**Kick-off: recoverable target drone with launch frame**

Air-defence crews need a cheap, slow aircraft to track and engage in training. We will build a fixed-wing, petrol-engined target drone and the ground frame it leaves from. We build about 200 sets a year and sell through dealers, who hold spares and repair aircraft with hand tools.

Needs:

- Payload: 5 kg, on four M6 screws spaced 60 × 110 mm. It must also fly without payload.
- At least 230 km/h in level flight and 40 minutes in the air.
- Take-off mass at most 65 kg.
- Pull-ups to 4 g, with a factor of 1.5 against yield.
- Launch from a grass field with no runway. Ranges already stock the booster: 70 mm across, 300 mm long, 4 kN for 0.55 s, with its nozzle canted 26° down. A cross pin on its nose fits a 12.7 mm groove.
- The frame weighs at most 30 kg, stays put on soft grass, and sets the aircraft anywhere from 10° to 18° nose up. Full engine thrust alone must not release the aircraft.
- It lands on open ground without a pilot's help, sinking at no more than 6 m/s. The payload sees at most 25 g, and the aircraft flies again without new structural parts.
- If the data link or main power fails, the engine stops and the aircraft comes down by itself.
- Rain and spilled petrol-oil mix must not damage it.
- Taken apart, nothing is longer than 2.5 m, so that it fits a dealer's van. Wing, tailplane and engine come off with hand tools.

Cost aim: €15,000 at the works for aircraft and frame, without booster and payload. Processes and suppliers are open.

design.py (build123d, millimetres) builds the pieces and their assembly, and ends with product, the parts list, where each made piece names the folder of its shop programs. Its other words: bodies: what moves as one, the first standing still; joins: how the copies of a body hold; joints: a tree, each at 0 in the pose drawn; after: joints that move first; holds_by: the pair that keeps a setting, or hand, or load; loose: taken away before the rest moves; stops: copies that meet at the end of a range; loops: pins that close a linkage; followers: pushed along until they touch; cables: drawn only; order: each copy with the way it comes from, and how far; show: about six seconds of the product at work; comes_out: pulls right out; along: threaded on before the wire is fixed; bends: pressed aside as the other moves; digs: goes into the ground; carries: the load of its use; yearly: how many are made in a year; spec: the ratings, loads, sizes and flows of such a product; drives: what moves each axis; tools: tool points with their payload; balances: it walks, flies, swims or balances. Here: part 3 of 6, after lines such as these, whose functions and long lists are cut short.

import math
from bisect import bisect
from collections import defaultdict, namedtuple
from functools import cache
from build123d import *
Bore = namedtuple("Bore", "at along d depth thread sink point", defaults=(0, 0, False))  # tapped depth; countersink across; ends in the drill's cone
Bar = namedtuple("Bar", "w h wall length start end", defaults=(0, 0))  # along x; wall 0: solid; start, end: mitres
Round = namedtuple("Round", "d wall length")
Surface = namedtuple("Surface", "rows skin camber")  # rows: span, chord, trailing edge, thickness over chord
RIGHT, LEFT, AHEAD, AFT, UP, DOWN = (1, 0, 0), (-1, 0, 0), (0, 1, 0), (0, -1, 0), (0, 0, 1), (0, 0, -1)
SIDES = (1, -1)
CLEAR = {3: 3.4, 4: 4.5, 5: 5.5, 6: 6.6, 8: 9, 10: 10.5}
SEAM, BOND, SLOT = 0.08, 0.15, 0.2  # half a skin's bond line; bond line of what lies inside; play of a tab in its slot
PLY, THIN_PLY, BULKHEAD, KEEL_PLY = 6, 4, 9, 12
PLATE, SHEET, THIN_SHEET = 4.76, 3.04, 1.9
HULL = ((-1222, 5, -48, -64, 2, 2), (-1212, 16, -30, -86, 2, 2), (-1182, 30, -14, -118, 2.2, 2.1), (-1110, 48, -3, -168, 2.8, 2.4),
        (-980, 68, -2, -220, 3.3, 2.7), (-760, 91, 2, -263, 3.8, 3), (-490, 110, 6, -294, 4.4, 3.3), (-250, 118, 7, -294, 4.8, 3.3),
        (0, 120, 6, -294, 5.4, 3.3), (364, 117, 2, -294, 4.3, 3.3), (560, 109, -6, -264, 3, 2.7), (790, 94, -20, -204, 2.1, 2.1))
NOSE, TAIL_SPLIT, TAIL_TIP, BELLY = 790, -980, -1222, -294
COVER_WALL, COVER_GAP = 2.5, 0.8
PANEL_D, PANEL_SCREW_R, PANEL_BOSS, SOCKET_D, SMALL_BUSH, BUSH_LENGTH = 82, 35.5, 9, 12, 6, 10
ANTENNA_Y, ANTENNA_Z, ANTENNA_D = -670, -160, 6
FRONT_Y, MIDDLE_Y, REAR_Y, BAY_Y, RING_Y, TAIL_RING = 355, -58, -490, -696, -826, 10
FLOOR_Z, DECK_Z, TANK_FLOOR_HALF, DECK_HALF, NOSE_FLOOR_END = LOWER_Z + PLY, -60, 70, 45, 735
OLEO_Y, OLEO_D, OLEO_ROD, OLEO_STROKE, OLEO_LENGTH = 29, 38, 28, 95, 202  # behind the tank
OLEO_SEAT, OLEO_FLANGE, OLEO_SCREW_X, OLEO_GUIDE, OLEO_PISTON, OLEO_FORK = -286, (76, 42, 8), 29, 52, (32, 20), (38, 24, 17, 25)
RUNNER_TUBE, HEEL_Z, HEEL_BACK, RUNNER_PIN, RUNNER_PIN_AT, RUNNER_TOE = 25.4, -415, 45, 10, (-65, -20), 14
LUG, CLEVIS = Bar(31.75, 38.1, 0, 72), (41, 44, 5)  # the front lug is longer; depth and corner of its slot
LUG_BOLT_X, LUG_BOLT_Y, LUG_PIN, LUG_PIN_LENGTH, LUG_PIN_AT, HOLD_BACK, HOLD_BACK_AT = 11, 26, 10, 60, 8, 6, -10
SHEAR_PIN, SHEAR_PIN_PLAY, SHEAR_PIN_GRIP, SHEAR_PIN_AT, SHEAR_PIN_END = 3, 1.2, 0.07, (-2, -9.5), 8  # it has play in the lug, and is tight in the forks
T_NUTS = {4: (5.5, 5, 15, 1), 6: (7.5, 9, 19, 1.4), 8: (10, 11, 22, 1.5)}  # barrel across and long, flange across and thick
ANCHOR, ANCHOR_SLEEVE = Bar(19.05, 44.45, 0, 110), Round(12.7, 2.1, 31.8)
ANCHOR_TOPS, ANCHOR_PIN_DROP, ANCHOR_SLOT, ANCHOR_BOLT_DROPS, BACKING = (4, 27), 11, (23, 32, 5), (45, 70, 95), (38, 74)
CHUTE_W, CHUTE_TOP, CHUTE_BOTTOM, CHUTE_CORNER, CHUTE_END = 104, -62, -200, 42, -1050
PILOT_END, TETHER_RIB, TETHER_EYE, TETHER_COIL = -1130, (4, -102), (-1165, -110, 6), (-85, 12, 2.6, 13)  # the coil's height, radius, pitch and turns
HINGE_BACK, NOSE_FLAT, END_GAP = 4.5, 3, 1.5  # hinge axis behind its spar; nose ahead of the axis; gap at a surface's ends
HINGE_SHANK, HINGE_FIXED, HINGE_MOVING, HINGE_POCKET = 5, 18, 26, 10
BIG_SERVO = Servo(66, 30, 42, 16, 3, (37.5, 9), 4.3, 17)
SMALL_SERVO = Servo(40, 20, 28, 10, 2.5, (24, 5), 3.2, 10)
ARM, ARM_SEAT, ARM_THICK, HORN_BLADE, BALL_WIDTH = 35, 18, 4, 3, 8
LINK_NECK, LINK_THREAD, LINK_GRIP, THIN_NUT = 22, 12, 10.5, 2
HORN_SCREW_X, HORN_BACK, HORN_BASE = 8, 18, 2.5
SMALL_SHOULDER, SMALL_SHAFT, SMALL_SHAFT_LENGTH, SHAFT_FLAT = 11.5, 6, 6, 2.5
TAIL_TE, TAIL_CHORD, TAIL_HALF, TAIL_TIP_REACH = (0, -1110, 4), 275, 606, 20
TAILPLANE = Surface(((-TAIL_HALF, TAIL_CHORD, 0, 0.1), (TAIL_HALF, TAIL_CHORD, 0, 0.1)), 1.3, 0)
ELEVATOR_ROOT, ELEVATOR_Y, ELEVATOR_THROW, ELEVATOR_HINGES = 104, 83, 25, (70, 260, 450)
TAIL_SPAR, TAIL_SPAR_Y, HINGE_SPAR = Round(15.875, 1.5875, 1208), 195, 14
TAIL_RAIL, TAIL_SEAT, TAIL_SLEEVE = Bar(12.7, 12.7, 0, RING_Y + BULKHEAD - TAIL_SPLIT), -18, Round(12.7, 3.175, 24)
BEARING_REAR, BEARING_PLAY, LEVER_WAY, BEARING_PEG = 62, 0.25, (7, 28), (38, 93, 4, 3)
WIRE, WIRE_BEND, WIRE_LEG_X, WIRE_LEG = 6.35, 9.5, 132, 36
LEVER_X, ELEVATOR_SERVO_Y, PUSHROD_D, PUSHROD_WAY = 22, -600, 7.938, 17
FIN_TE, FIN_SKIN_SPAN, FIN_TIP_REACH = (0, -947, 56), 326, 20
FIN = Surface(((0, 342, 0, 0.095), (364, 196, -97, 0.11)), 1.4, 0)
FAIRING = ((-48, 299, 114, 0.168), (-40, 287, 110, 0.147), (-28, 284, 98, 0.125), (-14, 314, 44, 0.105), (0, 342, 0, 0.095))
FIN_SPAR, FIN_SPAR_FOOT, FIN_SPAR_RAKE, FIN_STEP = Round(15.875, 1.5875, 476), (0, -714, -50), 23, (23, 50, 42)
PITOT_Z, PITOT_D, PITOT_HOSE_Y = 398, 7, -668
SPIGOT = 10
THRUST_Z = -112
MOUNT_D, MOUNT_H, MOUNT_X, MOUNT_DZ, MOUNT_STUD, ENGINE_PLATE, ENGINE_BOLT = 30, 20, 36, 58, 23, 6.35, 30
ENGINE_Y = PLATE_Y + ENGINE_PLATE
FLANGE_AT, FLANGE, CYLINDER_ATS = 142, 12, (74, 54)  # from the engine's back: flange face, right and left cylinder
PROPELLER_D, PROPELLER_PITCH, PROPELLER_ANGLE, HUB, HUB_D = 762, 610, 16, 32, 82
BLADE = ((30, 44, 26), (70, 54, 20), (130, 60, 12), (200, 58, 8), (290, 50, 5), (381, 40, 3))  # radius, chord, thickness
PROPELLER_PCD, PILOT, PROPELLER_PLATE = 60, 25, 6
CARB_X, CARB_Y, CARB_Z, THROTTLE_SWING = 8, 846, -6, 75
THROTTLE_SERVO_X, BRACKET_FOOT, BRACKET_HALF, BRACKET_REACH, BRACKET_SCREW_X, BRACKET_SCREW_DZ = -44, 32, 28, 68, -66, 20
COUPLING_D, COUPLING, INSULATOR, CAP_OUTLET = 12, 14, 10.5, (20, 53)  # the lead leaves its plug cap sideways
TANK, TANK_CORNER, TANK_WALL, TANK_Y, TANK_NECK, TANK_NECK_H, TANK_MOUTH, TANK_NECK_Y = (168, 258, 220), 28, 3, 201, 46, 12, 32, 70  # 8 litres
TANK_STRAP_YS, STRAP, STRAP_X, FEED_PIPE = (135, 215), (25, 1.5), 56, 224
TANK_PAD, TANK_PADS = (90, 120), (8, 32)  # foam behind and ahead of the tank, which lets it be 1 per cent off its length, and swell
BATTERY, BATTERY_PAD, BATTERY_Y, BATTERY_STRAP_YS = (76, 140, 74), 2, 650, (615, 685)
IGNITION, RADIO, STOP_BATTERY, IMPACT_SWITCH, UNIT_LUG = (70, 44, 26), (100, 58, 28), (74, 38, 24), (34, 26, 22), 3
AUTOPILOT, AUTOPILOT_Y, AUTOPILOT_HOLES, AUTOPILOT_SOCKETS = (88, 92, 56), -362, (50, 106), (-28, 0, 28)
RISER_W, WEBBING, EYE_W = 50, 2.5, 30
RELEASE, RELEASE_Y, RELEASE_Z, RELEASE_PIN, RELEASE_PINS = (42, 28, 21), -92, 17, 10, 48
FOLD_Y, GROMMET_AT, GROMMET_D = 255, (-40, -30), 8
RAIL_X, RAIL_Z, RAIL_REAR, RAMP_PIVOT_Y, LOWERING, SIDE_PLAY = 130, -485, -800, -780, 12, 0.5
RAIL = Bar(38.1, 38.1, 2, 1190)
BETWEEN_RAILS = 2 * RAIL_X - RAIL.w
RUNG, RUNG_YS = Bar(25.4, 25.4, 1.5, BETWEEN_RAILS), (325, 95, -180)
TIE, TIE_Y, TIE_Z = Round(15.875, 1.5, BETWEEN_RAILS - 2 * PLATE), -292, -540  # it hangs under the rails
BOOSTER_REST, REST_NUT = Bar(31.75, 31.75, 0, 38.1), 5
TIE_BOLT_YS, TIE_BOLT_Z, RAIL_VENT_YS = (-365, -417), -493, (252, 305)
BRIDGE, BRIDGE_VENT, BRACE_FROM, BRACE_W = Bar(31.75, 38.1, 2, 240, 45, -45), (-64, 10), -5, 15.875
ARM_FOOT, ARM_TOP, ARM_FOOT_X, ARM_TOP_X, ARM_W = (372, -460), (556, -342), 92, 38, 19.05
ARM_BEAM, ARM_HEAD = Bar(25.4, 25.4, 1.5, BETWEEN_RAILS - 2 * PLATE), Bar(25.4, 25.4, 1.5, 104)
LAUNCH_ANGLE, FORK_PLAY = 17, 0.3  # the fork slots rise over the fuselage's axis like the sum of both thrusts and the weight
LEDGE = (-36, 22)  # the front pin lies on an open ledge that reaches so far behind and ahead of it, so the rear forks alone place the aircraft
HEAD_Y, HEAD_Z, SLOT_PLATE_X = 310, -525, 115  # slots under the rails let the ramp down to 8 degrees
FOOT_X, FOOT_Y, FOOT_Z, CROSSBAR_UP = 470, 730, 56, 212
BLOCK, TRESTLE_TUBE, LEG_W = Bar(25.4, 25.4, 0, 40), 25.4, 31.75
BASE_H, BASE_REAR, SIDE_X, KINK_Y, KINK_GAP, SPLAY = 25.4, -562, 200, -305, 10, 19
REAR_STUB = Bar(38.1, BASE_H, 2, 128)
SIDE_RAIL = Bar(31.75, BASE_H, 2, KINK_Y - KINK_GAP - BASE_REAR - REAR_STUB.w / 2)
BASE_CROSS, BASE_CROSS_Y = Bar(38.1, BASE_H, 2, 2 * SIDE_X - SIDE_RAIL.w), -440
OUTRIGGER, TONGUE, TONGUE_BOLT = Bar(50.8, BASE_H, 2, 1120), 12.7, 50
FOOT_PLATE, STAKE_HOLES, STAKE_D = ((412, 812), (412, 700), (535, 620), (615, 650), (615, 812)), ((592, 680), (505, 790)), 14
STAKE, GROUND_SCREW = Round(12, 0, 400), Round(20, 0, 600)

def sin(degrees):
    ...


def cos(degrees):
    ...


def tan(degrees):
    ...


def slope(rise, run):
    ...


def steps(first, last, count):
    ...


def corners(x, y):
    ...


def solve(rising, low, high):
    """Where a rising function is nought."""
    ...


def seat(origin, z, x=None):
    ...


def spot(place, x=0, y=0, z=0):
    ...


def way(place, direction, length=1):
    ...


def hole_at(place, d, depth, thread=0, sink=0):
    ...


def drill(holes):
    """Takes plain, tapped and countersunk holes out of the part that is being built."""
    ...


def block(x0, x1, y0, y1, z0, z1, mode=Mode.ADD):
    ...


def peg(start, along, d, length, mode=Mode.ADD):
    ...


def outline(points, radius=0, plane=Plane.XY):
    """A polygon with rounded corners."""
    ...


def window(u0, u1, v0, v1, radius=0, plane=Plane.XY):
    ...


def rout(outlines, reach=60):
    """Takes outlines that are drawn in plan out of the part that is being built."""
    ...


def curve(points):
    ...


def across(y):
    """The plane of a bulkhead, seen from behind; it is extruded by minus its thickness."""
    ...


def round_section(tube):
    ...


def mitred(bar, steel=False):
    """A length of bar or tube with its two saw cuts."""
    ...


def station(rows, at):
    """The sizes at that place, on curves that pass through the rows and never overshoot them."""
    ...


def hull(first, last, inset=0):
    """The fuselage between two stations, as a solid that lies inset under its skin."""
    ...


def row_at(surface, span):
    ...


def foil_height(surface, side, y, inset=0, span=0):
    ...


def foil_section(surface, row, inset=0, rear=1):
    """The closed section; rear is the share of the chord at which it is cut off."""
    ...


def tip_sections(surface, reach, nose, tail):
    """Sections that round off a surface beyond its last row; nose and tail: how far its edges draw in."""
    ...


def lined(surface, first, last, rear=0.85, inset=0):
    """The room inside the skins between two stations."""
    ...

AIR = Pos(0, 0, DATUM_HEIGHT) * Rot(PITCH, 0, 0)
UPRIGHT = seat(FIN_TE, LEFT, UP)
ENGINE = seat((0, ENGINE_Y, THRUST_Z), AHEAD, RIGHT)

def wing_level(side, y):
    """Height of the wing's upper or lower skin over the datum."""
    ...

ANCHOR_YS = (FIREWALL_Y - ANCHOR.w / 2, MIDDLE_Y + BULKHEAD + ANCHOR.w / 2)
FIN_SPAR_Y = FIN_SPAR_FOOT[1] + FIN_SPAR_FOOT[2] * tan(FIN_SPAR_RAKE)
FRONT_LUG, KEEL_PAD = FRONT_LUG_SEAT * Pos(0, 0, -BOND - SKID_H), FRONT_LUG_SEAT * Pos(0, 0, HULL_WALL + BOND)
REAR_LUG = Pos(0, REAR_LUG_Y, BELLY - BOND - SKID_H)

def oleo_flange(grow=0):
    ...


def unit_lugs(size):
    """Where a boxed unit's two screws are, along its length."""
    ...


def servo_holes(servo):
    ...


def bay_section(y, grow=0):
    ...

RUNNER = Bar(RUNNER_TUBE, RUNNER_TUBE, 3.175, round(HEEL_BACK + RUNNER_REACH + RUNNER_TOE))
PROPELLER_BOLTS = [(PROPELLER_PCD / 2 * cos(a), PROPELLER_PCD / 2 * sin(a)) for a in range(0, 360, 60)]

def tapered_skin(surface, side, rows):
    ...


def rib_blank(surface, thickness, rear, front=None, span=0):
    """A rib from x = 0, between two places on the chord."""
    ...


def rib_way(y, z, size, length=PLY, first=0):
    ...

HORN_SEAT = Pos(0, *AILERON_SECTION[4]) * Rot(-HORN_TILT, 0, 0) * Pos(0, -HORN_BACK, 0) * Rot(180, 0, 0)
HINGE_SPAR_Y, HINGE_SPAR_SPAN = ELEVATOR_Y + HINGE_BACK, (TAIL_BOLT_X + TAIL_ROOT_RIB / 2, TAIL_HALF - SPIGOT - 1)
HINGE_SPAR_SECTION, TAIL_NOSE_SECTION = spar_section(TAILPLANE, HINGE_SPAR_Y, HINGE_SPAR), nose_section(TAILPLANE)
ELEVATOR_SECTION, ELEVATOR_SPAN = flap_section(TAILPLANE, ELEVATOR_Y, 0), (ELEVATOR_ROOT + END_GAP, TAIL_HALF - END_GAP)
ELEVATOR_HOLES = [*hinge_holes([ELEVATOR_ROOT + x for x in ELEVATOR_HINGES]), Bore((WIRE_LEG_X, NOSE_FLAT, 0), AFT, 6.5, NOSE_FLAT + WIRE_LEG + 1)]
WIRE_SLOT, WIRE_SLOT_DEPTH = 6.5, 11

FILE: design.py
def make_tail_rib():
    with BuildPart() as rib:
        rib_blank(TAILPLANE, THIN_PLY, HINGE_SPAR_Y + HINGE_SPAR, TAIL_NOSE_SECTION[2][0])
        drill([Bore((0, TAIL_SPAR_Y, 0), RIGHT, TAIL_SPAR.d + SLOT, THIN_PLY)])
        rib_way(146, 0, (50, 10), THIN_PLY)
    return rib.part


def make_wire_bearing():
    """Closes the fixed middle of the tailplane and carries the wire that joins the elevator halves."""
    with BuildPart() as rib:
        rib_blank(TAILPLANE, PLY, 22, HINGE_SPAR_Y)
        peg((0, ELEVATOR_Y, 0), RIGHT, WIRE + 0.5, PLY, Mode.SUBTRACT)
        block(0, PLY, ELEVATOR_Y, HINGE_SPAR_Y, -WIRE / 2 - 0.25, WIRE / 2 + 0.25, Mode.SUBTRACT)
    return rib.part


def make_lever_bearing():
    """Two like halves close round the wire on both sides of the lever, and fill the tailplane between the hinge spars; a peg in each finds a hole in the other."""
    half, (x, y, d, high) = HINGE_SPAR_SPAN[0] - BOND, BEARING_PEG
    with BuildPart() as bearing:
        add(lined(TAILPLANE, -half, half))
        block(-half, half, BEARING_REAR, HINGE_SPAR_Y + HINGE_SPAR, 0, 20, Mode.INTERSECT)
        peg((-half, ELEVATOR_Y, 0), RIGHT, WIRE + BEARING_PLAY, 2 * half, Mode.SUBTRACT)
        rout([Pos(side * (LEVER_X + SHEET / 2), ELEVATOR_Y) * window(-LEVER_WAY[0] / 2, LEVER_WAY[0] / 2, -LEVER_WAY[1] / 2, LEVER_WAY[1] / 2, 1) for side in SIDES])
        peg((x, y, 0), DOWN, d, high)
        drill([Bore((-x, y, 0), UP, d + SLOT, high + 1)])
    return bearing.part


def make_tail_sleeve():
    with BuildPart() as sleeve:
        extrude(round_section(TAIL_SLEEVE), TAIL_SLEEVE.length)
    return sleeve.part


def make_tail_tip():
    with BuildPart() as tip:
        loft(tip_sections(TAILPLANE, TAIL_TIP_REACH, 16, 36))
        add(lined(TAILPLANE, TAIL_HALF - SPIGOT, TAIL_HALF, 0.67))
        rib_way(135, 0, (66, 12), SPIGOT + 8, TAIL_HALF - SPIGOT)
        rib_way(232, 0, (36, 12), SPIGOT + 8, TAIL_HALF - SPIGOT)
        drill([Bore((TAIL_HALF - SPIGOT, TAIL_SPAR_Y, 0), RIGHT, TAIL_SPAR.d + 2 * BOND, SPIGOT)])
    return tip.part


def wire_slot():
    return window(ELEVATOR_ROOT - 10, WIRE_LEG_X + WIRE_SLOT / 2, -WIRE_SLOT / 2, WIRE_SLOT / 2, 2.5, across(-WIRE_SLOT_DEPTH))


def make_elevator():
    with BuildPart() as elevator:
        extrude(outline(ELEVATOR_SECTION, plane=Plane.YZ.offset(ELEVATOR_SPAN[0])), ELEVATOR_SPAN[1] - ELEVATOR_SPAN[0])
        extrude(wire_slot(), -20, mode=Mode.SUBTRACT)
        drill(ELEVATOR_HOLES)
    return elevator.part


def make_elevator_wire():
    with BuildPart() as wire:
        with BuildLine() as path:
            FilletPolyline((-WIRE_LEG_X, -WIRE_LEG), (-WIRE_LEG_X, 0), (WIRE_LEG_X, 0), (WIRE_LEG_X, -WIRE_LEG), radius=WIRE_BEND)
        with BuildSketch(Plane((-WIRE_LEG_X, -WIRE_LEG, 0), z_dir=AHEAD)):
            Circle(WIRE / 2)
        sweep(path=path.line)
    return wire.part


def make_elevator_lever():
    """Its fork is pushed over the wire and welded; x points down the lever."""
    with BuildPart() as lever:
        with BuildSketch():
            add(outline([(-4, -6.5), (8, -6.5), (ARM + 6, -5.5), (ARM + 6, 5.5), (8, 6.5), (-4, 6.5)], 1.5))
            Circle(WIRE / 2 + 0.05, mode=Mode.SUBTRACT)
            add(window(-5, 0, -WIRE / 2 - 0.05, WIRE / 2 + 0.05), mode=Mode.SUBTRACT)
            with Locations((ARM, 0)):
                Circle(2.1, mode=Mode.SUBTRACT)
        extrude(amount=SHEET)
    return lever.part


PUSHROD_LENGTH = ELEVATOR_SERVO_Y - TAIL_TE[1] - ELEVATOR_Y - 2 * (LINK_NECK + THIN_NUT)
PUSHROD_HOLES = [Bore((0, 0, 0), RIGHT, 4, 18, 14), Bore((PUSHROD_LENGTH, 0, 0), LEFT, 4, 18, 14)]


def make_elevator_pushrod():
    with BuildPart() as rod:
        extrude(round_section(Round(PUSHROD_D, 0, 0)), PUSHROD_LENGTH)
        drill(PUSHROD_HOLES)
    return rod.part


FIN_SKIN_ROWS = (row_at(FIN, BOND), row_at(FIN, FIN_SKIN_SPAN - BOND))
FIN_SPAR_AT = seat(FIN_SPAR_FOOT, RIGHT, (0, -sin(FIN_SPAR_RAKE), cos(FIN_SPAR_RAKE)))
FIN_SPAR_BORE = Bore(FIN_SPAR_FOOT, way(FIN_SPAR_AT, RIGHT), FIN_SPAR.d + 2 * BOND, FIN_SPAR.length + 1)
FAIRING_AT = Pos(0, FIN_SPAR_Y, 0) * Rot(0, 0, 55)  # the fairing's own frame: it lies corner to corner on the printer's bed
PITOT_Y = FIN_TE[1] + sum(row_at(FIN, PITOT_Z - FIN_TE[2])[1:3])


def make_left_fin_skin():
    return tapered_skin(FIN, 1, FIN_SKIN_ROWS)


def make_right_fin_skin():
    return tapered_skin(FIN, -1, FIN_SKIN_ROWS)


def make_fin_spar():
    with BuildPart() as spar:
        extrude(round_section(FIN_SPAR), FIN_SPAR.length)
    return spar.part


def make_fin_fairing():
    """The fin's root: a dorsal fillet in front, and a heel that clears the tailplane and the riser behind."""
    rows = [station(FAIRING, span) for span in steps(FAIRING[0][0], 0, 10)]
    own = FAIRING_AT.inverse()
    with BuildPart() as fairing:
        sections = [Face(own * UPRIGHT * foil_section(FIN, row)) for row in rows]
        loft(sections)
        extrude(sections[0], 20, dir=DOWN)
        add(own * UPRIGHT * lined(FIN, 0, SPIGOT + 2))
        add(own * hull(-860, -460, -BOND), mode=Mode.SUBTRACT)
        rout([own * window(-7, 7, PITOT_HOSE_Y - 45, PITOT_HOSE_Y + 12, 6)], 80)
        drill([FIN_SPAR_BORE._replace(at=spot(own, *FIN_SPAR_FOOT), along=way(own, FIN_SPAR_BORE.along))])
    return fairing.part


def make_fin_tip():
    with BuildPart() as tip:
        add(UPRIGHT * Solid.make_loft([foil_section(FIN, row_at(FIN, span)) for span in (FIN_SKIN_SPAN, FIN.rows[-1][0])], ruled=True))
        loft([UPRIGHT * section for section in tip_sections(FIN, FIN_TIP_REACH, 48, 18)])
        add(UPRIGHT * lined(FIN, FIN_SKIN_SPAN - SPIGOT, FIN_SKIN_SPAN))
        extrude(Pos(0, 0, PITOT_Z + 8) * window(-3.5, 3.5, PITOT_Y - 45, PITOT_Y - 12, 3), -50, mode=Mode.SUBTRACT)
        drill([FIN_SPAR_BORE, Bore((0, PITOT_Y + 4, PITOT_Z), AFT, PITOT_D + BOND, 24)])
    return tip.part


def make_fin_step():
    """Stands on the parachute deck, against the bay's bulkhead, and takes the foot of the fin's spar."""
    wide, long, high = FIN_STEP
    with BuildPart() as step:
        block(-wide / 2, wide / 2, BAY_Y - long, BAY_Y, DECK_Z + THIN_PLY, DECK_Z + THIN_PLY + high)
        add(Solid.make_cylinder(FIN_SPAR_BORE.d / 2, 100, Plane(FIN_SPAR_FOOT, z_dir=FIN_SPAR_BORE.along)), mode=Mode.SUBTRACT)
    return step.part


# ================================================================ launch frame
RAMP_PIVOT, HEAD = spot(AIR, 0, RAMP_PIVOT_Y, RAIL_Z), spot(AIR, 0, HEAD_Y, HEAD_Z)
TRESTLE_LENGTH = math.hypot(FOOT_Y - HEAD[1], HEAD[2] - FOOT_Z)
TRESTLE = Pos(0, FOOT_Y, FOOT_Z) * Rot(slope(FOOT_Y - HEAD[1], HEAD[2] - FOOT_Z), 0, 0)
LOWERED = Pos(RAMP_PIVOT) * Rot(-LOWERING, 0, 0) * Pos(RAMP_PIVOT).inverse() * AIR
SLOT_END = solve(lambda y: TRESTLE_LENGTH - math.dist(spot(LOWERED, 0, y, HEAD_Z), (0, FOOT_Y, FOOT_Z)), HEAD_Y - 400, HEAD_Y)
TRESTLE_SWING = slope(FOOT_Y - spot(LOWERED, 0, SLOT_END, HEAD_Z)[1], spot(LOWERED, 0, SLOT_END, HEAD_Z)[2] - FOOT_Z) - TRESTLE.orientation.X
KINKS = {side: Pos(side * SIDE_X, KINK_Y, 0) * Rot(0, 0, -side * SPLAY) for side in SIDES}
LAUNCH = (0, cos(LAUNCH_ANGLE), sin(LAUNCH_ANGLE))

def leaning(width, wall, foot, top):
    """A tube between two level faces, and its place, from the (x, z) of its ends."""
    lean = slope(foot[0] - top[0], top[1] - foot[1])
    return Bar(width, width, wall, math.dist(foot, top), -lean, -lean), seat((foot[0], 0, foot[1]), AHEAD, (-sin(lean), 0, cos(lean)))


OUTER_BLOCK_X, INNER_BLOCK_X = SLOT_PLATE_X + PLATE + BLOCK.length / 2, SLOT_PLATE_X - BLOCK.length / 2
STRUT, STRUT_AT = leaning(TRESTLE_TUBE, 1.5, (FOOT_X, BLOCK.h / 2), (OUTER_BLOCK_X, TRESTLE_LENGTH - BLOCK.h / 2))
CROSSBAR = Bar(TRESTLE_TUBE, TRESTLE_TUBE, 1.5, 2 * (FOOT_X + (CROSSBAR_UP - BLOCK.h / 2) * tan(STRUT.start) - TRESTLE_TUBE / 2 / cos(STRUT.start)), -STRUT.start, STRUT.start)
LEG = Bar(TRESTLE_TUBE, LEG_W, 1.5, TRESTLE_LENGTH - BLOCK.h / 2 - CROSSBAR_UP - TRESTLE_TUBE / 2)
ARM_PLANE = Pos(0, *ARM_FOOT) * Rot(-slope(ARM_TOP[0] - ARM_FOOT[0], ARM_TOP[1] - ARM_FOOT[1]), 0, 0)
ARM_REACH = math.dist(ARM_FOOT, ARM_TOP)
SUPPORT_ARM, SUPPORT_ARM_AT = leaning(ARM_W, 1.5, (ARM_FOOT_X, ARM_BEAM.h / 2), (ARM_TOP_X, ARM_REACH - ARM_HEAD.h / 2))
BRACE_TO, BRACE_X = RUNG_YS[2] + RUNG.w / 2, BETWEEN_RAILS / 2 - 0.75 * BRACE_W
BRACE_ANGLE = slope(BRACE_X, BRACE_FROM - BRACE_TO)
BRACE = Bar(BRACE_W, BRACE_W, 1.5, math.hypot(BRACE_X, BRACE_FROM - BRACE_TO), 90 - BRACE_ANGLE, -BRACE_ANGLE)
BRIDGE_TOP = RAIL_Z + RAIL.h / 2 + BRIDGE.w

RAIL_HOLES = [Bore((y - RAIL_REAR, RAIL.w / 2, z - RAIL_Z), AFT, d, RAIL.w)
              for ys, z, d in (([RAMP_PIVOT_Y], RAIL_Z, 10.2), (TIE_BOLT_YS, TIE_BOLT_Z, CLEAR[6]), (RAIL_VENT_YS, RAIL_Z, 8)) for y in ys]
OUTRIGGER_HOLES = [Bore((TONGUE_BOLT - KINK_GAP, 0, BASE_H / 2), DOWN, CLEAR[10], 4)]
TONGUE_HOLES = [Bore((*spot(Rot(0, 0, -SPLAY), 0, TONGUE_BOLT)[:2], TONGUE / 2), DOWN, 10, TONGUE, TONGUE)]
BLOCK_HOLES = [Bore((0, 0, 0), RIGHT, CLEAR[10], BLOCK.length)]
STUB_HOLES = [Bore((REAR_STUB.length - SIDE_RAIL.w / 2, 0, BASE_H / 2), DOWN, GROUND_SCREW.d + 1, BASE_H)]
BRIDGE_HOLES = [Bore((BRIDGE.length / 2 + BRIDGE_VENT[0], BRIDGE.w / 2, 0), AFT, BRIDGE_VENT[1], 4)]


def steel_length(bar, holes=()):
    with BuildPart() as length:
        mitred(bar, steel=True)
        drill(holes)
    return length.part


def make_rear_stub():
    return steel_length(REAR_STUB, STUB_HOLES)


def make_base_cross():
    return steel_length(BASE_CROSS)


def make_side_rail():
    return steel_length(SIDE_RAIL)


def make_outrigger():
    return steel_length(OUTRIGGER, OUTRIGGER_HOLES)


def make_trestle_block():
    return steel_length(BLOCK, BLOCK_HOLES)


def make_strut():
    return steel_length(STRUT)


def make_crossbar():
    return steel_length(CROSSBAR)


def make_trestle_leg():
    return steel_length(LEG)


def make_rail():
    return steel_length(RAIL, RAIL_HOLES)


def make_rung():
    return steel_length(RUNG)


def make_brace():
    return steel_length(BRACE)


def make_bridge():
    return steel_length(BRIDGE, BRIDGE_HOLES)


def make_arm_beam():
    return steel_length(ARM_BEAM)


def make_support_arm():
    return steel_length(SUPPORT_ARM)


def make_arm_head():
    return steel_length(ARM_HEAD)


def make_tie_tube():
    with BuildPart() as tie:
        extrude(round_section(TIE), TIE.length)
    return tie.part


def make_tie_hanger():
    """Bolted to the inside of its rail."""
    rear, top, low = TIE_BOLT_YS[1] - 11, TIE_BOLT_Z + 11, TIE_BOLT_Z - 11
    with BuildPart() as hanger:
        with BuildSketch():
            add(outline([(rear, top), (rear, low), (TIE_Y - 45, low), (TIE_Y - 12, TIE_Z - 13), (TIE_Y + 13, TIE_Z - 13), (TIE_Y + 13, top)], 5))
            with Locations(*[(y, TIE_BOLT_Z) for y in TIE_BOLT_YS]):
                Circle(CLEAR[6] / 2, mode=Mode.SUBTRACT)
        extrude(amount=PLATE)
    return hanger.part


def make_tongue():
    """Welded into the side rail; the outrigger is pushed over it and bolted."""
    narrow, wide = SIDE_RAIL.w / 2 - 2 * SIDE_RAIL.wall - 0.3, OUTRIGGER.w / 2 - 2 * OUTRIGGER.wall - 0.3
    splayed = [spot(Rot(0, 0, -SPLAY), x, y)[:2] for x, y in ((wide, 8), (wide, TONGUE_BOLT + 35), (-wide, TONGUE_BOLT + 35), (-wide, 8))]
    with BuildPart() as tongue:
        extrude(outline([(-narrow, -4), (-narrow, -55), (narrow, -55), (narrow, -8), *splayed], 3), TONGUE / 2, both=True)
        drill(TONGUE_HOLES)
    return tongue.part


def make_foot_plate():
    with BuildPart() as plate:
        with BuildSketch():
            add(outline(list(FOOT_PLATE), 8))
            with Locations(*STAKE_HOLES):
                Circle(STAKE_D / 2, mode=Mode.SUBTRACT)
        extrude(amount=PLATE / 2, both=True)
    return plate.part


def pivot_lug(rear, front, high):
    """Stands on its lower edge, with the bolt at its origin."""
    with BuildPart() as lug:
        with BuildSketch():
            add(outline([(rear, -high), (front, -high), (15, 8), (7, 16), (-7, 16), (-15, 8)]))
            Circle(5.15, mode=Mode.SUBTRACT)
        extrude(amount=PLATE / 2, both=True)
    return lug.part


def make_foot_lug():
    return pivot_lug(-22, 22, FOOT_Z - BASE_H - PLATE)


def make_ramp_lug():
    return pivot_lug(BASE_REAR - RAMP_PIVOT[1] - 15, BASE_REAR - RAMP_PIVOT[1] + 15, RAMP_PIVOT[2] - BASE_H)


def make_slot_plate():
    with BuildPart() as plate:
        with BuildSketch():
            top = RAIL_Z - RAIL.h / 2
            add(outline([(SLOT_END - 34, top), (SLOT_END - 18, HEAD_Z - 16), (HEAD_Y + 18, HEAD_Z - 16), (HEAD_Y + 34, top)]))
            with Locations(((HEAD_Y + SLOT_END) / 2, HEAD_Z)):
                SlotOverall(HEAD_Y - SLOT_END + 10, 10.3, mode=Mode.SUBTRACT)
        extrude(amount=PLATE)
    return plate.part


def make_shoe():
    with BuildPart() as shoe:
        extrude(window(ARM_FOOT[0] - 26, ARM_FOOT[0] + 26, RAIL_Z - 14, ARM_FOOT[1] + 34, 8), PLATE)
    return shoe.part


REST_HOLES = [Bore((BOOSTER_REST.length / 2, 0, BOOSTER_REST.h / 2), DOWN, 10, BOOSTER_REST.h, BOOSTER_REST.h)]


def make_booster_rest():
    """Its screw is run up behind a heel under the booster, and holds that in its socket and against the aiming screw until it fires."""
    return steel_length(BOOSTER_REST, REST_HOLES)


SHEAR_PIN_HOLE = Bore((*spot(REAR_LUG, 0, SHEAR_PIN_AT[0], SHEAR_PIN_AT[1] - LUG.w / 2)[1:], PLATE / 2), DOWN, SHEAR_PIN - SHEAR_PIN_GRIP, PLATE)


def make_rear_fork():
    """Its slot is open toward the launch. The shear pin's holes are drilled and reamed through both forks after welding, in a jig that lies in the slots."""
    y, z = spot(REAR_LUG, 0, 0, -LUG.w / 2)[1:]
    with BuildPart() as fork:
        with BuildSketch():
            add(outline([(y - 15, BRIDGE_TOP), (y + 15, BRIDGE_TOP), (y + 30, z - 22), (y + 30, z + 14), (y - 14, z + 14), (y - 22, z + 5), (y - 22, z - 22)]))
            with Locations(Location((y + LUG_PIN_AT, z), LAUNCH_ANGLE) * Pos(40 - LUG_PIN / 2, 0)):
                SlotOverall(80, LUG_PIN + FORK_PLAY, mode=Mode.SUBTRACT)
            with Locations((y + HOLD_BACK_AT, z)):
                Circle(HOLD_BACK / 2 + 0.15, mode=Mode.SUBTRACT)
        extrude(amount=PLATE / 2, both=True)
        drill([SHEAR_PIN_HOLE])
    return fork.part


def make_front_fork():
    pin = Location(spot(FRONT_LUG, 0, LUG_PIN_AT, -LUG.w / 2)[1:], LAUNCH_ANGLE)
    rear, front = (spot(pin, along, -LUG_PIN / 2)[:2] for along in LEDGE)
    with BuildPart() as fork:
        with BuildSketch():
            add(outline([(ARM_TOP[0] - 25, ARM_TOP[1] - 25), (ARM_TOP[0] + 25, ARM_TOP[1] - 25), front, rear, (ARM_TOP[0] - 25, ARM_TOP[1] + 15)], 5))
            with Locations(ARM_TOP):
                Rectangle(ARM_HEAD.w + SLOT, ARM_HEAD.h + SLOT, rotation=ARM_PLANE.orientation.X, mode=Mode.SUBTRACT)
        extrude(amount=PLATE / 2, both=True)
    return fork.part


# ================================================================ bought parts, drawn to their outer sizes
HEADS = {"cap": {3: (5.5, 3), 4: (7, 4), 6: (10, 6), 8: (13, 8), 10: (16, 10)}, "button": {3: (5.7, 1.65), 4: (7.6, 2.2), 5: (9.5, 2.75), 6: (10.5, 3.3)},
         "pan": {2.9: (5.5, 2.4), 3.5: (7, 2.6)}}
HEXAGONS = {3: 5.5, 4: 7, 6: 10, 8: 13, 10: 16, 12: 18}
LOCK_NUTS, BOLT_HEADS, WASHERS = {3: (2.4, 4), 4: (3.2, 5), 6: (5.2, 7), 8: (6.8, 9.2), 10: (8.4, 11.4)}, {8: 5.3, 10: 6.4}, {3: (3.2, 7, 0.5), 4: (4.3, 9, 0.8), 6: (6.4, 12, 1.6), 8: (8.4, 16, 1.6)}


def hexagon(flats, z0, z1, mode=Mode.ADD):
    extrude(outline([(flats / 2 / cos(30) * cos(a), flats / 2 / cos(30) * sin(a)) for a in range(0, 360, 60)], plane=Plane.XY.offset(z0)), z1 - z0, mode=mode)


def turned(profile):
    """Revolves (radius, z) corners about z."""
    revolve(outline(profile, plane=Plane.XZ), Axis.Z)


@cache
def make_screw(head, d, length):
    across_head, high = HEADS[head][d]
    crown = across_head / 2 - (0.1 * d if head == "cap" else 0.45 * d)
    with BuildPart() as screw:
        turned([(0, -length), (d / 2, -length), (d / 2, 0), (across_head / 2, 0), (across_head / 2, high * (0.9 if head == "cap" else 0.3)), (crown, high), (0, high)])
        hexagon(0.7 * d if head == "cap" else 0.6 * d, high / 2, high, Mode.SUBTRACT)
    return screw.part


@cache
def make_bolt(d, length):
    with BuildPart() as bolt:
        hexagon(HEXAGONS[d], 0, BOLT_HEADS[d])
        peg((0, 0, 0), DOWN, d, length)
    return bolt.part


def make_wood_screw(d, length):
    with BuildPart() as screw:
        turned([(0, -length), (0.15, -length), (d / 2, 1.2 * d - length), (d / 2, -d / 2), (d, 0), (0, 0)])
    return screw.part


@cache
def make_nut(d, thin=0):
    with BuildPart() as nut:
        hexagon(HEXAGONS[d], 0, thin or LOCK_NUTS[d][0])
        if not thin:
            peg((0, 0, 0), UP, 0.9 * HEXAGONS[d], LOCK_NUTS[d][1])
        peg((0, 0, 0), UP, d, 20, Mode.SUBTRACT)
    return nut.part


def make_ring(bore, outside, z0, z1):
    """Washers, inserts, studs and pins."""
    with BuildPart() as ring:
        turned([(bore / 2, z0), (outside / 2, z0), (outside / 2, z1), (bore / 2, z1)])
    return ring.part


def make_washer(d):
    return make_ring(*WASHERS[d][:2], 0, WASHERS[d][2])


def make_t_nut(d):
    """Its four prongs are left off."""
    barrel, length, flange, thick = T_NUTS[d]
    with BuildPart() as nut:
        turned([(d / 2, -length), (barrel / 2, -length), (barrel / 2, 0), (flange / 2, 0), (flange / 2, thick), (d / 2, thick)])
    return nut.part


def make_mount(d, outside, high, stud, socket):
    """A rubber mount or a spacer, with a stud below and a thread above."""
    with BuildPart() as mount:
        turned([(0, -stud), (d / 2, -stud), (d / 2, 0), (outside / 2, 0), (outside / 2, high), (d / 2, high), (d / 2, high - socket), (0, high - socket)])
    return mount.part


def make_engine_mount():
    with BuildPart() as mount:
        peg((0, 0, 0), UP, MOUNT_D, MOUNT_H)
        peg((0, 0, -MOUNT_STUD), UP, 8, MOUNT_H + 2 * MOUNT_STUD)
    return mount.part


def make_cap(d, skin):
    """Pressed into a hole in a skin, with a barb under it."""
    r, under = d / 2, -skin - 0.1
    with BuildPart() as cap:
        turned([(0, 0), (r - 1.5, 0), (r - 1.5, under - 1.2), (r - 0.3, under - 1.2), (r + 0.6, under), (r + 0.2, under), (r + 0.2, 0), (r + 1, 0), (r + 1, 0.4), (r / 2, 0.8), (0, 0.8)])
    return cap.part


def make_grommet(hole, bore, through):
    outside = hole / 2 + 0.2
    with BuildPart() as bush:
        turned([(bore / 2, -through - 3), (outside - 0.5, -through - 3), (outside + 0.5, -through), (outside, -through), (outside, 0), (outside + 2, 0), (outside + 2, 2), (bore / 2, 2)])
    return bush.part


def make_stake():
    """z from under its head. Like the ground screw it is drawn down to the ground and no further"""
    r = STAKE.d / 2
    with BuildPart() as stake:
        turned([(0, -BASE_H - PLATE), (r, -BASE_H - PLATE), (r, 0), (11, 0), (11, 4), (r, 7), (0, 8)])
    return stake.part


def make_ground_screw():
    with BuildPart() as screw:
        turned([(0, -BASE_H), (GROUND_SCREW.d / 2, -BASE_H), (GROUND_SCREW.d / 2, 0), (15, 0), (15, 4), (8, 7), (8, 20), (0, 20)])
        hexagon(HEXAGONS[12], 20, 34)
    return screw.part


def make_shock_strut():
    """z from the seat of its flange; the orifice and the gas behind the piston are left out."""
    with BuildPart() as body:
        extrude(Pos(0, -OLEO_Y, 0) * oleo_flange(), -OLEO_FLANGE[2])
        turned([(0, 0), (OLEO_D / 2, 0), (OLEO_D / 2, OLEO_LENGTH - 2), (OLEO_D / 2 - 2, OLEO_LENGTH), (0, OLEO_LENGTH)])
        peg((0, 0, OLEO_GUIDE), UP, OLEO_PISTON[0] + 0.1, OLEO_PISTON[1] + OLEO_STROKE, Mode.SUBTRACT)
        drill([Bore((0, 0, -OLEO_FLANGE[2]), UP, OLEO_ROD + 0.1, OLEO_FLANGE[2] + OLEO_GUIDE)])
        for side in SIDES:
            peg((side * OLEO_SCREW_X, 0, 0), DOWN, CLEAR[6], OLEO_FLANGE[2], Mode.SUBTRACT)
    return body.part


def make_shock_strut_rod():
    (wide, long, throat, crown), eye = OLEO_FORK, HEEL_Z - OLEO_SEAT
    with BuildPart() as rod:
        extrude(window(-long / 2, long / 2, eye - long / 2, eye + crown, long / 2 - 1, Plane.YZ), wide / 2, both=True)
        block(-RUNNER.w / 2 - SIDE_PLAY, RUNNER.w / 2 + SIDE_PLAY, -long, long, eye - long, eye + throat, Mode.SUBTRACT)
        peg((0, 0, eye + crown - 4), UP, OLEO_ROD, OLEO_GUIDE - eye - crown + 4)
        peg((0, 0, OLEO_GUIDE), UP, *OLEO_PISTON)
        drill([Bore((wide / 2, 0, eye), LEFT, 10.1, wide)])
    return rod.part


def make_hold_back_pin():
    reach = LUG.h + 2 * (PLATE + SIDE_PLAY) + 8
    with BuildPart() as pin:
        turned([(0, -reach), (HOLD_BACK / 2 - 1, -reach), (HOLD_BACK / 2, 2 - reach), (HOLD_BACK / 2, 0), (6, 0), (6, 14), (9, 18), (9, 26), (3, 26), (3, 30), (0, 30)])
    return pin.part


JOURNAL, CARB_BORE = 30, 26
CARB = Pos(CARB_X, CARB_Y, CARB_Z)
CYLINDERS = {side: Pos(0, ENGINE_Y + at, THRUST_Z) for side, at in zip(SIDES, CYLINDER_ATS)}
PLUGS = {side: CYLINDERS[side] * seat((side * 168, 0, 14), (side * cos(40), 0, sin(40)), (0, side, 0)) for side in SIDES}
COIL = Pos(-4, ENGINE_Y + 88, THRUST_Z + 46)
ENGINE_TAPS = [Bore(spot(ENGINE, x, y), AHEAD, 8, 19, 16) for x, y in corners(ENGINE_BOLT, ENGINE_BOLT)]
FLANGE_TAPS = [Bore((x, y, 0), DOWN, 8, FLANGE, FLANGE) for x, y in PROPELLER_BOLTS]


def crankcase():
    return Solid.revolve(outline([(0, 0), (46, 0), (46, 100), (34, 108), (25, FLANGE_AT - FLANGE - 2), (0, FLANGE_AT - FLANGE - 2)], plane=Plane.XZ), 360, Axis.Z)


def make_engine():
    """Crankcase with two finned cylinders, their exhaust stubs and plugs, and the intake neck."""
    back = Plane(ENGINE)
    with BuildPart() as engine:
        add(ENGINE * crankcase())
        extrude(window(-41, 41, -41, 41, 10, back), 20)
        peg(spot(CARB, z=-20), DOWN, 34, 50)
        for side, middle in CYLINDERS.items():
            outward = Plane(middle * seat((0, 0, 0), (side, 0, 0), AHEAD))
            extrude(window(-38, 38, -40, 40, 10, outward), 60)
            peg(spot(middle), (side, 0, 0), 70, 170)
            for k in range(12):
                half = min(38 + 4 * k, 47)
                extrude(window(-half, half, -half - 7, half + 7, 22, outward.offset(72 + 8 * k)), 3)
            for k in range(-4, 5):
                reach = 186 - 1.0 * k * k
                extrude(window(*sorted((side * 161, side * reach)), -38 + k * k, 38 - k * k, 3, Plane(middle * Pos(0, 0, 10 * k))), 1.5, both=True)
            peg(spot(middle, side * 104), DOWN, 34, 78)
            peg(spot(middle, side * 104, 0, -40), DOWN, 28, 40, Mode.SUBTRACT)
            for d, length in ((20, 26), (INSULATOR, 48)):
                peg(spot(PLUGS[side]), way(PLUGS[side], UP), d, length)
        drill([hole_at(ENGINE * Pos(0, 0, FLANGE_AT - FLANGE - 2), JOURNAL + 0.1, 110), *ENGINE_TAPS])
        peg(spot(ENGINE, z=24), AHEAD, 80, 70, Mode.SUBTRACT)
    return engine.part


def make_ignition_pickup():
    """The Hall sensor on top of the crankcase's nose; it reads a magnet in the back of the propeller flange."""
    with BuildPart() as pickup:
        extrude(window(-7, 7, -40, -20, 3, Plane.XY.offset(FLANGE_AT - FLANGE - 1)), -17)
        add(crankcase(), mode=Mode.SUBTRACT)
        peg((0, 0, FLANGE_AT - FLANGE - 2), UP, 50, 2, Mode.SUBTRACT)
    return pickup.part


def make_crankshaft():
    """z from the face of the propeller flange."""
    inside = 24.1 - FLANGE_AT
    with BuildPart() as shaft:
        turned([(0, inside - 3), (JOURNAL / 2, inside - 3), (JOURNAL / 2, -FLANGE), (HUB_D / 2 - 2, -FLANGE), (HUB_D / 2 - 2, 0), (PILOT / 2, 0),
                (PILOT / 2, HUB + PROPELLER_PLATE - 1), (PILOT / 2 - 1, HUB + PROPELLER_PLATE), (0, HUB + PROPELLER_PLATE)])
        for web in steps(inside, inside + 59.8, 2):
            peg((0, 0, web), UP, 76, 10)
        drill(FLANGE_TAPS)
    return shaft.part


def make_carburettor():
    with BuildPart() as carburettor:
        extrude(window(-19, 19, -22, 22, 5), 20, both=True)
        peg((0, 0, 20), UP, 34, 14)
        peg((0, 22, 0), AHEAD, 30, 4)
        peg((19, -12, -10), RIGHT, 6, 12)
        peg((0, 0, -20), UP, CARB_BORE, 60, Mode.SUBTRACT)
        peg((-20, 0, 0), RIGHT, SMALL_SHAFT + 0.1, 40, Mode.SUBTRACT)
    return carburettor.part


def make_throttle_shaft():
    """z along the shaft from the servo's lugs; the butterfly stands at idle."""
    first, middle = SMALL_SHOULDER + SMALL_SHAFT_LENGTH + 1, CARB_X - THROTTLE_SERVO_X
    with BuildPart() as shaft:
        peg((0, 0, first), UP, SMALL_SHAFT, middle + 22 - first)
        block(SHAFT_FLAT, 4, -4, 4, first, first + 7, Mode.SUBTRACT)
        for z in (middle - 21.1, middle + 19.1):
            peg((0, 0, z), UP, 10, 2)
        peg((0, -0.5, middle), AHEAD, CARB_BORE - 0.6, 1)
    return shaft.part


def make_air_filter():
    with BuildPart() as air_filter:
        turned([(17, 0), (20, 0), (20, 8), (34, 12), (36, 20), (36, 46), (30, 57), (16, 62), (0, 62), (0, 10), (17, 10)])
    return air_filter.part


def make_ignition_coil():
    with BuildPart() as coil:
        extrude(window(-22, 22, -12, 12, 5), 62)
        peg((-34, 0, 50), RIGHT, 12, 68)
    return coil.part


def make_plug_cap():
    with BuildPart() as cap:
        turned([(0, 48), (INSULATOR / 2 - 0.3, 48), (INSULATOR / 2 - 0.3, 26), (12, 26), (12, 44), (9, 50), (9, 58), (5, 60), (0, 60)])
        peg((0, 5, CAP_OUTLET[1]), AHEAD, 10, CAP_OUTLET[0] - 5)
    return cap.part


def make_propeller():
    """Two laminated wooden blades; the bolts and the pilot are the engine's."""
    sections = []
    for radius in steps(BLADE[0][0], PROPELLER_D / 2, 9):
        _, chord, thick = station(BLADE, radius)
        twist = min(slope(PROPELLER_PITCH, 2 * math.pi * radius), 0.36 * radius)
        foil = Surface((), 0.5, 0.03)
        sections.append(Face(Pos(0, 0, HUB / 2) * Rot(twist, 0, 0) * foil_section(foil, (radius, chord, -0.55 * chord, thick / chord))))
    with BuildPart() as propeller:
        blade = loft(sections)
        add(Rot(0, 0, 180) * blade)
        peg((0, 0, 0), UP, HUB_D, HUB)
        drill([Bore((0, 0, HUB), DOWN, PILOT + 0.1, HUB), *[Bore((x, y, HUB), DOWN, 8.2, HUB) for x, y in PROPELLER_BOLTS]])
    return propeller.part


def make_servo_case(servo):
    """z along the output from the underside of the lugs."""
    with BuildPart() as case:
        extrude(window(-servo.length / 2, servo.length / 2, -servo.width / 2, servo.width / 2, 2, Plane.XY.offset(-servo.below)), servo.below + servo.above)
        extrude(window(-servo.holes[0] - 4, servo.holes[0] + 4, -servo.width / 2 + 1, servo.width / 2 - 1, 2), servo.lug)
        drill([Bore((x, y, servo.lug), DOWN, servo.hole, servo.lug) for x, y in servo_holes(servo)])
        peg((servo.output, 0, servo.above - 10), UP, 8.1, 10, Mode.SUBTRACT)
        peg((servo.output, 0, servo.above - 10), UP, 14, 3.2, Mode.SUBTRACT)
    return case.part


def servo_spindle(servo, top):
    peg((0, 0, servo.above - 9.9), UP, 13, 3)
    peg((0, 0, servo.above - 9.9), UP, 8, top - servo.above + 9.9)


def make_servo_arm():
    with BuildPart() as arm:
        servo_spindle(BIG_SERVO, ARM_SEAT)
        peg((0, 0, ARM_SEAT), UP, 16, ARM_THICK)
        extrude(outline([(0, -7), (ARM + 5, -4.5), (ARM + 5, 4.5), (0, 7)], 3, Plane.XY.offset(ARM_SEAT)), ARM_THICK)
        drill([Bore((ARM, 0, ARM_SEAT), UP, 4.1, ARM_THICK)])
    return arm.part


def make_servo_shaft():
    top = SMALL_SHOULDER + SMALL_SHAFT_LENGTH
    with BuildPart() as shaft:
        servo_spindle(SMALL_SERVO, SMALL_SHOULDER)
        peg((0, 0, SMALL_SHOULDER), UP, SMALL_SHAFT, SMALL_SHAFT_LENGTH)
        block(SHAFT_FLAT, 4, -4, 4, SMALL_SHOULDER, top, Mode.SUBTRACT)
        drill([Bore((0, 0, top), DOWN, 3, 8, 7)])
    return shaft.part


def make_link_ball():
    """The part of a ball link that its screw clamps; its sphere is drawn as a spool."""
    with BuildPart() as ball:
        turned([(2.05, -BALL_WIDTH / 2), (4.2, -BALL_WIDTH / 2), (4.2, -3), (3.5, -3), (3.5, 3), (4.2, 3), (4.2, BALL_WIDTH / 2), (2.05, BALL_WIDTH / 2)])
    return ball.part


def make_ball_link():
    with BuildPart() as link:
        Cylinder(5.5, 5.9)
        block(0, 8, -3, 3, -2.95, 2.95)
        peg((7, 0, 0), RIGHT, 7.5, LINK_NECK - 7)
        drill([Bore((0, 0, 3), DOWN, 7.1, 6), Bore((LINK_NECK, 0, 0), LEFT, 4, LINK_THREAD + 1, LINK_THREAD)])
    return link.part


def make_horn():
    """Drawn about the aileron's hinge axis, with its eye under that axis."""
    foot = [spot(HORN_SEAT, 0, y, 1)[1:] for y in (12, -14)]
    with BuildPart() as horn:
        extrude(window(-13, 13, -14, 12, 3, Plane(HORN_SEAT)), HORN_BASE)
        extrude(outline([*foot, (5, 4 - ARM), (4, -5 - ARM), (-5, -5 - ARM)], plane=Plane.YZ), HORN_BLADE / 2, both=True)
        drill([Bore((HORN_BLADE / 2, 0, -ARM), LEFT, 4.1, HORN_BLADE), *[hole_at(HORN_SEAT * Pos(side * HORN_SCREW_X, 0, HORN_BASE), 3.2, HORN_BASE, sink=6.1) for side in SIDES]])
    return horn.part


def make_hinge_fork():
    """The leaf of a pin hinge that goes into the spar; x is the hinge's axis."""
    with BuildPart() as leaf:
        peg((0, HINGE_BACK, 0), AHEAD, HINGE_SHANK, HINGE_FIXED - HINGE_BACK)
        block(-2.8, 2.8, 0, HINGE_BACK, -2, 2)
        peg((-2.8, 0, 0), RIGHT, 5.6, 5.6)
        block(-1.3, 1.3, -4, 3.4, -4, 4, Mode.SUBTRACT)
        peg((-2.8, 0, 0), RIGHT, 3, 5.6)
    return leaf.part


def make_hinge_eye():
    with BuildPart() as leaf:
        peg((0, -5, 0), AFT, HINGE_SHANK, HINGE_MOVING - 5)
        block(-1.2, 1.2, -5, 0, -2, 2)
        peg((-1.2, 0, 0), RIGHT, 6, 2.4)
        peg((-2, 0, 0), RIGHT, 3.1, 4, Mode.SUBTRACT)
    return leaf.part


def make_boxed_unit(size):
    """A potted unit with a screw lug at each end."""
    long, wide, high = size
    with BuildPart() as unit:
        extrude(window(-long / 2, long / 2, -wide / 2, wide / 2, 4), high)
        extrude(window(-long / 2 - 12, long / 2 + 12, -8, 8, 4), UNIT_LUG)
        drill([Bore((x, 0, UNIT_LUG), DOWN, CLEAR[4], UNIT_LUG) for x in unit_lugs(size)])
    return unit.part


def make_battery_pad():
    """Keeps the pack from chafing on the steel under it."""
    with BuildPart() as pad:
        Box(*BATTERY[:2], BATTERY_PAD, align=(Align.CENTER, Align.CENTER, Align.MIN))
    return pad.part


def make_battery():
    with BuildPart() as battery:
        Box(*BATTERY, align=(Align.CENTER, Align.CENTER, Align.MIN))
        fillet(battery.edges().filter_by(Axis.Y), 5)
    return battery.part


def make_autopilot():
    wide, long, high = AUTOPILOT
    with BuildPart() as case:
        extrude(window(-wide / 2, wide / 2, -long / 2, long / 2, 8), high)
        extrude(window(-31, 31, -long / 2 - 12, long / 2 + 12, 5), UNIT_LUG)
        peg((0, -18, high), UP, 44, 10)  # satellite antenna
        for x in AUTOPILOT_SOCKETS:
            peg((x, 28, high), UP, 18, 8)
            peg((x, 28, high), UP, SOCKET_D, 8, Mode.SUBTRACT)
        peg((0, -long / 2, high - 14), AFT, 3, 8)  # pitot nipple
        drill([Bore((x, y, UNIT_LUG), DOWN, CLEAR[4], UNIT_LUG) for x, y in corners(AUTOPILOT_HOLES[0] / 2, AUTOPILOT_HOLES[1] / 2)])
    return case.part


def make_plug():
    with BuildPart() as plug:
        turned([(0, -7), (SOCKET_D / 2, -7), (SOCKET_D / 2, 0), (7.5, 0), (7.5, 10), (6, 12), (5, 18), (0, 18)])
    return plug.part


def make_panel_socket():
    with BuildPart() as socket:
        turned([(0, -14), (SOCKET_D / 2, -14), (SOCKET_D / 2, 0), (9, 0), (9, 2), (7, 2), (7, 8), (5.5, 8), (5.5, 2), (0, 2)])
    return socket.part


def make_toggle_switch(body, bush):
    """z from the back of the panel; its lever is pulled out before it can be thrown."""
    wide, high, deep = body
    with BuildPart() as switch:
        block(-wide / 2, wide / 2, -high / 2, high / 2, -deep, 0)
        turned([(0, 0), (bush / 2, 0), (bush / 2, BUSH_LENGTH), (bush / 5, BUSH_LENGTH), (bush / 5, 13), (bush / 3, 15), (bush / 3, 19), (bush / 5, 20), (0, 20)])
    return switch.part


def make_wing_socket():
    """An elbow socket and its mated plug; the cable leaves along +y."""
    with BuildPart() as socket:
        turned([(0, -12), (SOCKET_D / 2, -12), (SOCKET_D / 2, 0), (9, 0), (9, 2), (7, 2), (7, 18), (0, 18)])
        peg((0, 0, 12), AHEAD, 11, 24)
    return socket.part


def make_antenna():
    """z out of the skin, y along the fuselage; the whip hangs along x."""
    with BuildPart() as antenna:
        turned([(0, -10), (ANTENNA_D / 2, -10), (ANTENNA_D / 2, 0), (6, 0), (6, 3), (4.5, 4), (4.5, 13), (3, 14), (0, 14)])
        peg((0, 0, 9), (cos(15), 0, sin(15)), 3, 82)
        peg((0, 0, 9), (cos(15), 0, sin(15)), 6, 16)
    return antenna.part


def make_pitot_tube():
    with BuildPart() as tube:
        turned([(1, -18), (PITOT_D / 2, -18), (PITOT_D / 2, 28), (2, 34), (1, 34)])
    return tube.part


def make_tank_stopper():
    """An expanding bung with feed, filling and vent nipples. Its weighted filter hangs on a soft hose and follows the fuel; it is drawn straight."""
    r = TANK_MOUTH / 2
    with BuildPart() as stopper:
        turned([(0, -FEED_PIPE), (6, -FEED_PIPE), (6, 20 - FEED_PIPE), (3, 22 - FEED_PIPE), (3, -12), (r, -12), (r + 1.2, -5), (r + 0.8, -TANK_WALL), (r + 0.8, 0),
                (21, 0), (21, 3), (12, 4), (12, 13), (0, 13)])
        for along in ((sin(30), cos(30), 0), (cos(45), -sin(45), 0), AFT):
            peg((0, 0, 8), along, 6, 22)
    return stopper.part


def make_filler():
    with BuildPart() as filler:
        turned([(0, -29), (3, -29), (3, -17), (SOCKET_D / 2, -17), (SOCKET_D / 2, 0), (9, 0), (9, 3), (6.5, 3), (6.5, 16), (0, 16)])
    return filler.part


def make_strap(wide, low, high, corner):
    """A webbing strap pulled tight round the battery and the floor under it."""
    with BuildPart() as strap:
        for grow, mode in ((STRAP[1], Mode.ADD), (0, Mode.SUBTRACT)):
            loop = window(-wide / 2 - grow, wide / 2 + grow, low - grow, high + grow, plane=Plane.XZ)
            loop = loop.fillet_2d(corner + grow, loop.vertices().group_by(Axis.Z)[-1])
            extrude(loop, STRAP[0] / 2, both=True, mode=mode)
        block(-14, 14, -STRAP[0] / 2 - 2, STRAP[0] / 2 + 2, high + STRAP[1], high + STRAP[1] + 4)
    return strap.part


def make_tank_strap():
    """Pulled tight round the tank's four corners and the notches of the floor."""
    x, z, foot = TANK[0] / 2 - TANK_CORNER, TANK_CORNER - TANK[2] / 2, -TANK[2] / 2 - PLY
    leaves = slope(foot - z, STRAP_X - x) + math.degrees(math.acos(TANK_CORNER / math.dist((x, z), (STRAP_X, foot))))
    low = [(STRAP_X, foot), (x + TANK_CORNER * cos(leaves), z + TANK_CORNER * sin(leaves))]
    with BuildSketch(Plane.XZ) as inside:
        RectangleRounded(TANK[0], TANK[2], TANK_CORNER)
        add(outline(low + [(-u, v) for u, v in low[::-1]]))
    with BuildPart() as strap:
        for face, mode in ((offset(inside.sketch, STRAP[1], mode=Mode.PRIVATE), Mode.ADD), (inside.sketch, Mode.SUBTRACT)):
            extrude(face, STRAP[0] / 2, both=True, mode=mode)
        block(-14, 14, -STRAP[0] / 2 - 2, STRAP[0] / 2 + 2, TANK[2] / 2 + STRAP[1], TANK[2] / 2 + STRAP[1] + 4)
    return strap.part


def make_tank_pad(thick):
    with BuildPart() as pad:
        extrude(window(-TANK_PAD[0] / 2, TANK_PAD[0] / 2, -TANK_PAD[1] / 2, TANK_PAD[1] / 2, 10), thick)
    return pad.part


def pack_section(y, wide, top, bottom):
    return window(-wide / 2, wide / 2, bottom, top, min(CHUTE_CORNER, wide / 2 - 4), across(y))


def make_parachute():
    """The reefed canopy in its bag."""
    with BuildPart() as pack:
        loft([bay_section(BAY_Y, -0.3), bay_section(TAIL_SPLIT, -0.3), pack_section(TAIL_SPLIT - 18, 96, -80, -196), pack_section(CHUTE_END, 72, -104, -180)], ruled=True)
    return pack.part


def make_pilot_chute():
    """Packed round its spring, which presses it into the cover. Open on its 2.5 m line, it pulls 170 N at 30 m/s; the bag weighs 19 N."""
    with BuildPart() as pack:
        add(hull(PILOT_END, CHUTE_END - 0.1, COVER_WALL - 0.3))
        block(-40, 40, TAIL_TIP, TAIL_SPLIT, -184, -70, Mode.INTERSECT)
    return pack.part


ANCHOR_PINS = [(y, top - ANCHOR_PIN_DROP) for y, top in zip(ANCHOR_YS, ANCHOR_TOPS)]
RELEASE_EYES, STROP_EYE, STROP = [(RELEASE_Y + side * RELEASE_PINS / 2, RELEASE_Z) for side in SIDES], (TAIL_TIP - 12, -52), 8


def make_canopy_release():
    """Lies behind the wing between bridle and riser, and lets go of the riser's pin after the landing."""
    wide, long, high = RELEASE
    with BuildPart() as release:
        with BuildSketch(Plane.YZ):
            SlotOverall(RELEASE_PINS + high, high)
        extrude(amount=wide / 2, both=True)
        for side in SIDES:
            block(-EYE_W / 2 - 0.5, EYE_W / 2 + 0.5, *sorted((side * long / 2, side * RELEASE_PINS)), -high, high, Mode.SUBTRACT)
            peg((-wide / 2 - 1, side * RELEASE_PINS / 2, 0), RIGHT, RELEASE_PIN, wide + 2)
    return release.part

def strip_between(one, other):
    return Face(Wire([curve(one), Edge.make_line(one[-1], other[-1]), curve(other[::-1]), Edge.make_line(other[0], one[0])]))


def webbing(runs, thick, eyes, course):
    """runs: (y, z) along the middle of each ply; eyes: y, z and pin; course: y, x of the middle, width. An eye's sewn tail is left off."""
    rows = [station(course, y) for y in steps(course[0][0], course[-1][0], 90)]
    with BuildPart() as strap:
        with BuildSketch(Plane.YZ):
            for path in map(Edge.make_spline, runs):
                add(strip_between(*([path @ share + Vector(UP).cross(path % share) * side * thick / 2 for share in steps(0, 1, 120)] for side in (-1, 1))))
            for grow, mode in ((WEBBING, Mode.ADD), (0, Mode.SUBTRACT)):
                for y, z, pin in eyes:
                    with Locations((y, z)):
                        Circle((pin + SLOT) / 2 + grow, mode=mode)
        extrude(amount=100, both=True)
        extrude(strip_between(*([(x + side * wide / 2, y, 0) for y, x, wide in rows] for side in SIDES)), 100, both=True, dir=UP, mode=Mode.INTERSECT)
    return strap.part


def bridle_runs():
    """From the release: the front leg, and the rear leg out to its fold and back to its anchor, in three layers."""
    def over_wing(layer, ys=(70, 110, 150, 200)):
        return [(y, wing_level(1, y) + 1.6 + layer * (WEBBING + 0.5)) for y in ys]

    y, z = RELEASE_EYES[0]
    return ([(y - 1, z + 1.2), (y + 13, z + 10), (y + 28, z + 13.5), (10, 26), *over_wing(2), *over_wing(2.7, (FOLD_Y, 310)), (360, 43), (440, 30), (570, 11), (690, -2), ANCHOR_PINS[0]],
            [(y + 1, z - 1.2), (y + 14, z + 7), (y + 28, z + 10.3), (10, 22.5), *over_wing(1), *over_wing(1.3, [FOLD_Y])],
            [ANCHOR_PINS[1], (10, 16), *over_wing(0), *over_wing(0.3, [FOLD_Y])])


def make_bridle():
    """Legs of 0.83 and 0.63 m put the release 0.7 m over the centre of gravity, so that the aircraft hangs 2 degrees nose up, and lands on its heel."""
    fold = (FOLD_Y + 0.5, wing_level(1, FOLD_Y) + 4, 2.3)
    eyes = [*[(*pin, ANCHOR_SLEEVE.d) for pin in ANCHOR_PINS], (*RELEASE_EYES[0], RELEASE_PIN), fold]
    course = ((-90, 0, EYE_W), (-15, 0, EYE_W), (50, -8, RISER_W), (130, -13, RISER_W), (200, -13, RISER_W), (360, -5, RISER_W), (570, 0, RISER_W),
              (670, 0, RISER_W), (725, 0, EYE_W), (770, 0, EYE_W))
    return webbing(bridle_runs(), WEBBING, eyes, course)


def make_riser():
    """Two plies from the release, past the right of the fin and round the tail, where the canopy's strop is spliced into its eye."""
    over_tail = [(TAIL_TE[1] + y, TAIL_TE[2] + foil_height(TAILPLANE, 1, y) + WEBBING + 1.2) for y in (245, 190, 120, 50, 5)]
    run = [RELEASE_EYES[1], (-150, 14), *[(y, station(HULL, y)[2] + WEBBING) for y in (-220, -270, -320, -370)], (-480, 10), (-580, 9), (-680, 6), (-770, 7), (-825, 14), *over_tail, (-1150, 0), (-1190, -12), (-1215, -27), STROP_EYE]
    course = ((-1250, 0, EYE_W), (-1228, 0, EYE_W), (-1185, 2, RISER_W), (-1060, 18, RISER_W), (-920, 36, RISER_W), (-825, 48, RISER_W), (-680, 62, RISER_W),
              (-580, 52, RISER_W), (-480, 26, RISER_W), (-370, 6, RISER_W), (-190, -4, RISER_W), (-135, 0, EYE_W), (-100, 0, EYE_W))
    return webbing([run], 2 * WEBBING, [(*RELEASE_EYES[1], RELEASE_PIN), (*STROP_EYE, STROP)], course)


# ================================================================ where each copy stands
PLACES, PLACE_OF, HERE = defaultdict(list), {}, Location()


def fit(name, frame, places=(HERE,)):
    """Stands copies of a piece in a frame, and gives their names."""
    names = []
    for place in places:
        PLACES[name].append(frame * place)
        names.append(f"{name}-{len(PLACES[name])}")
        PLACE_OF[names[-1]] = frame * place
    return names
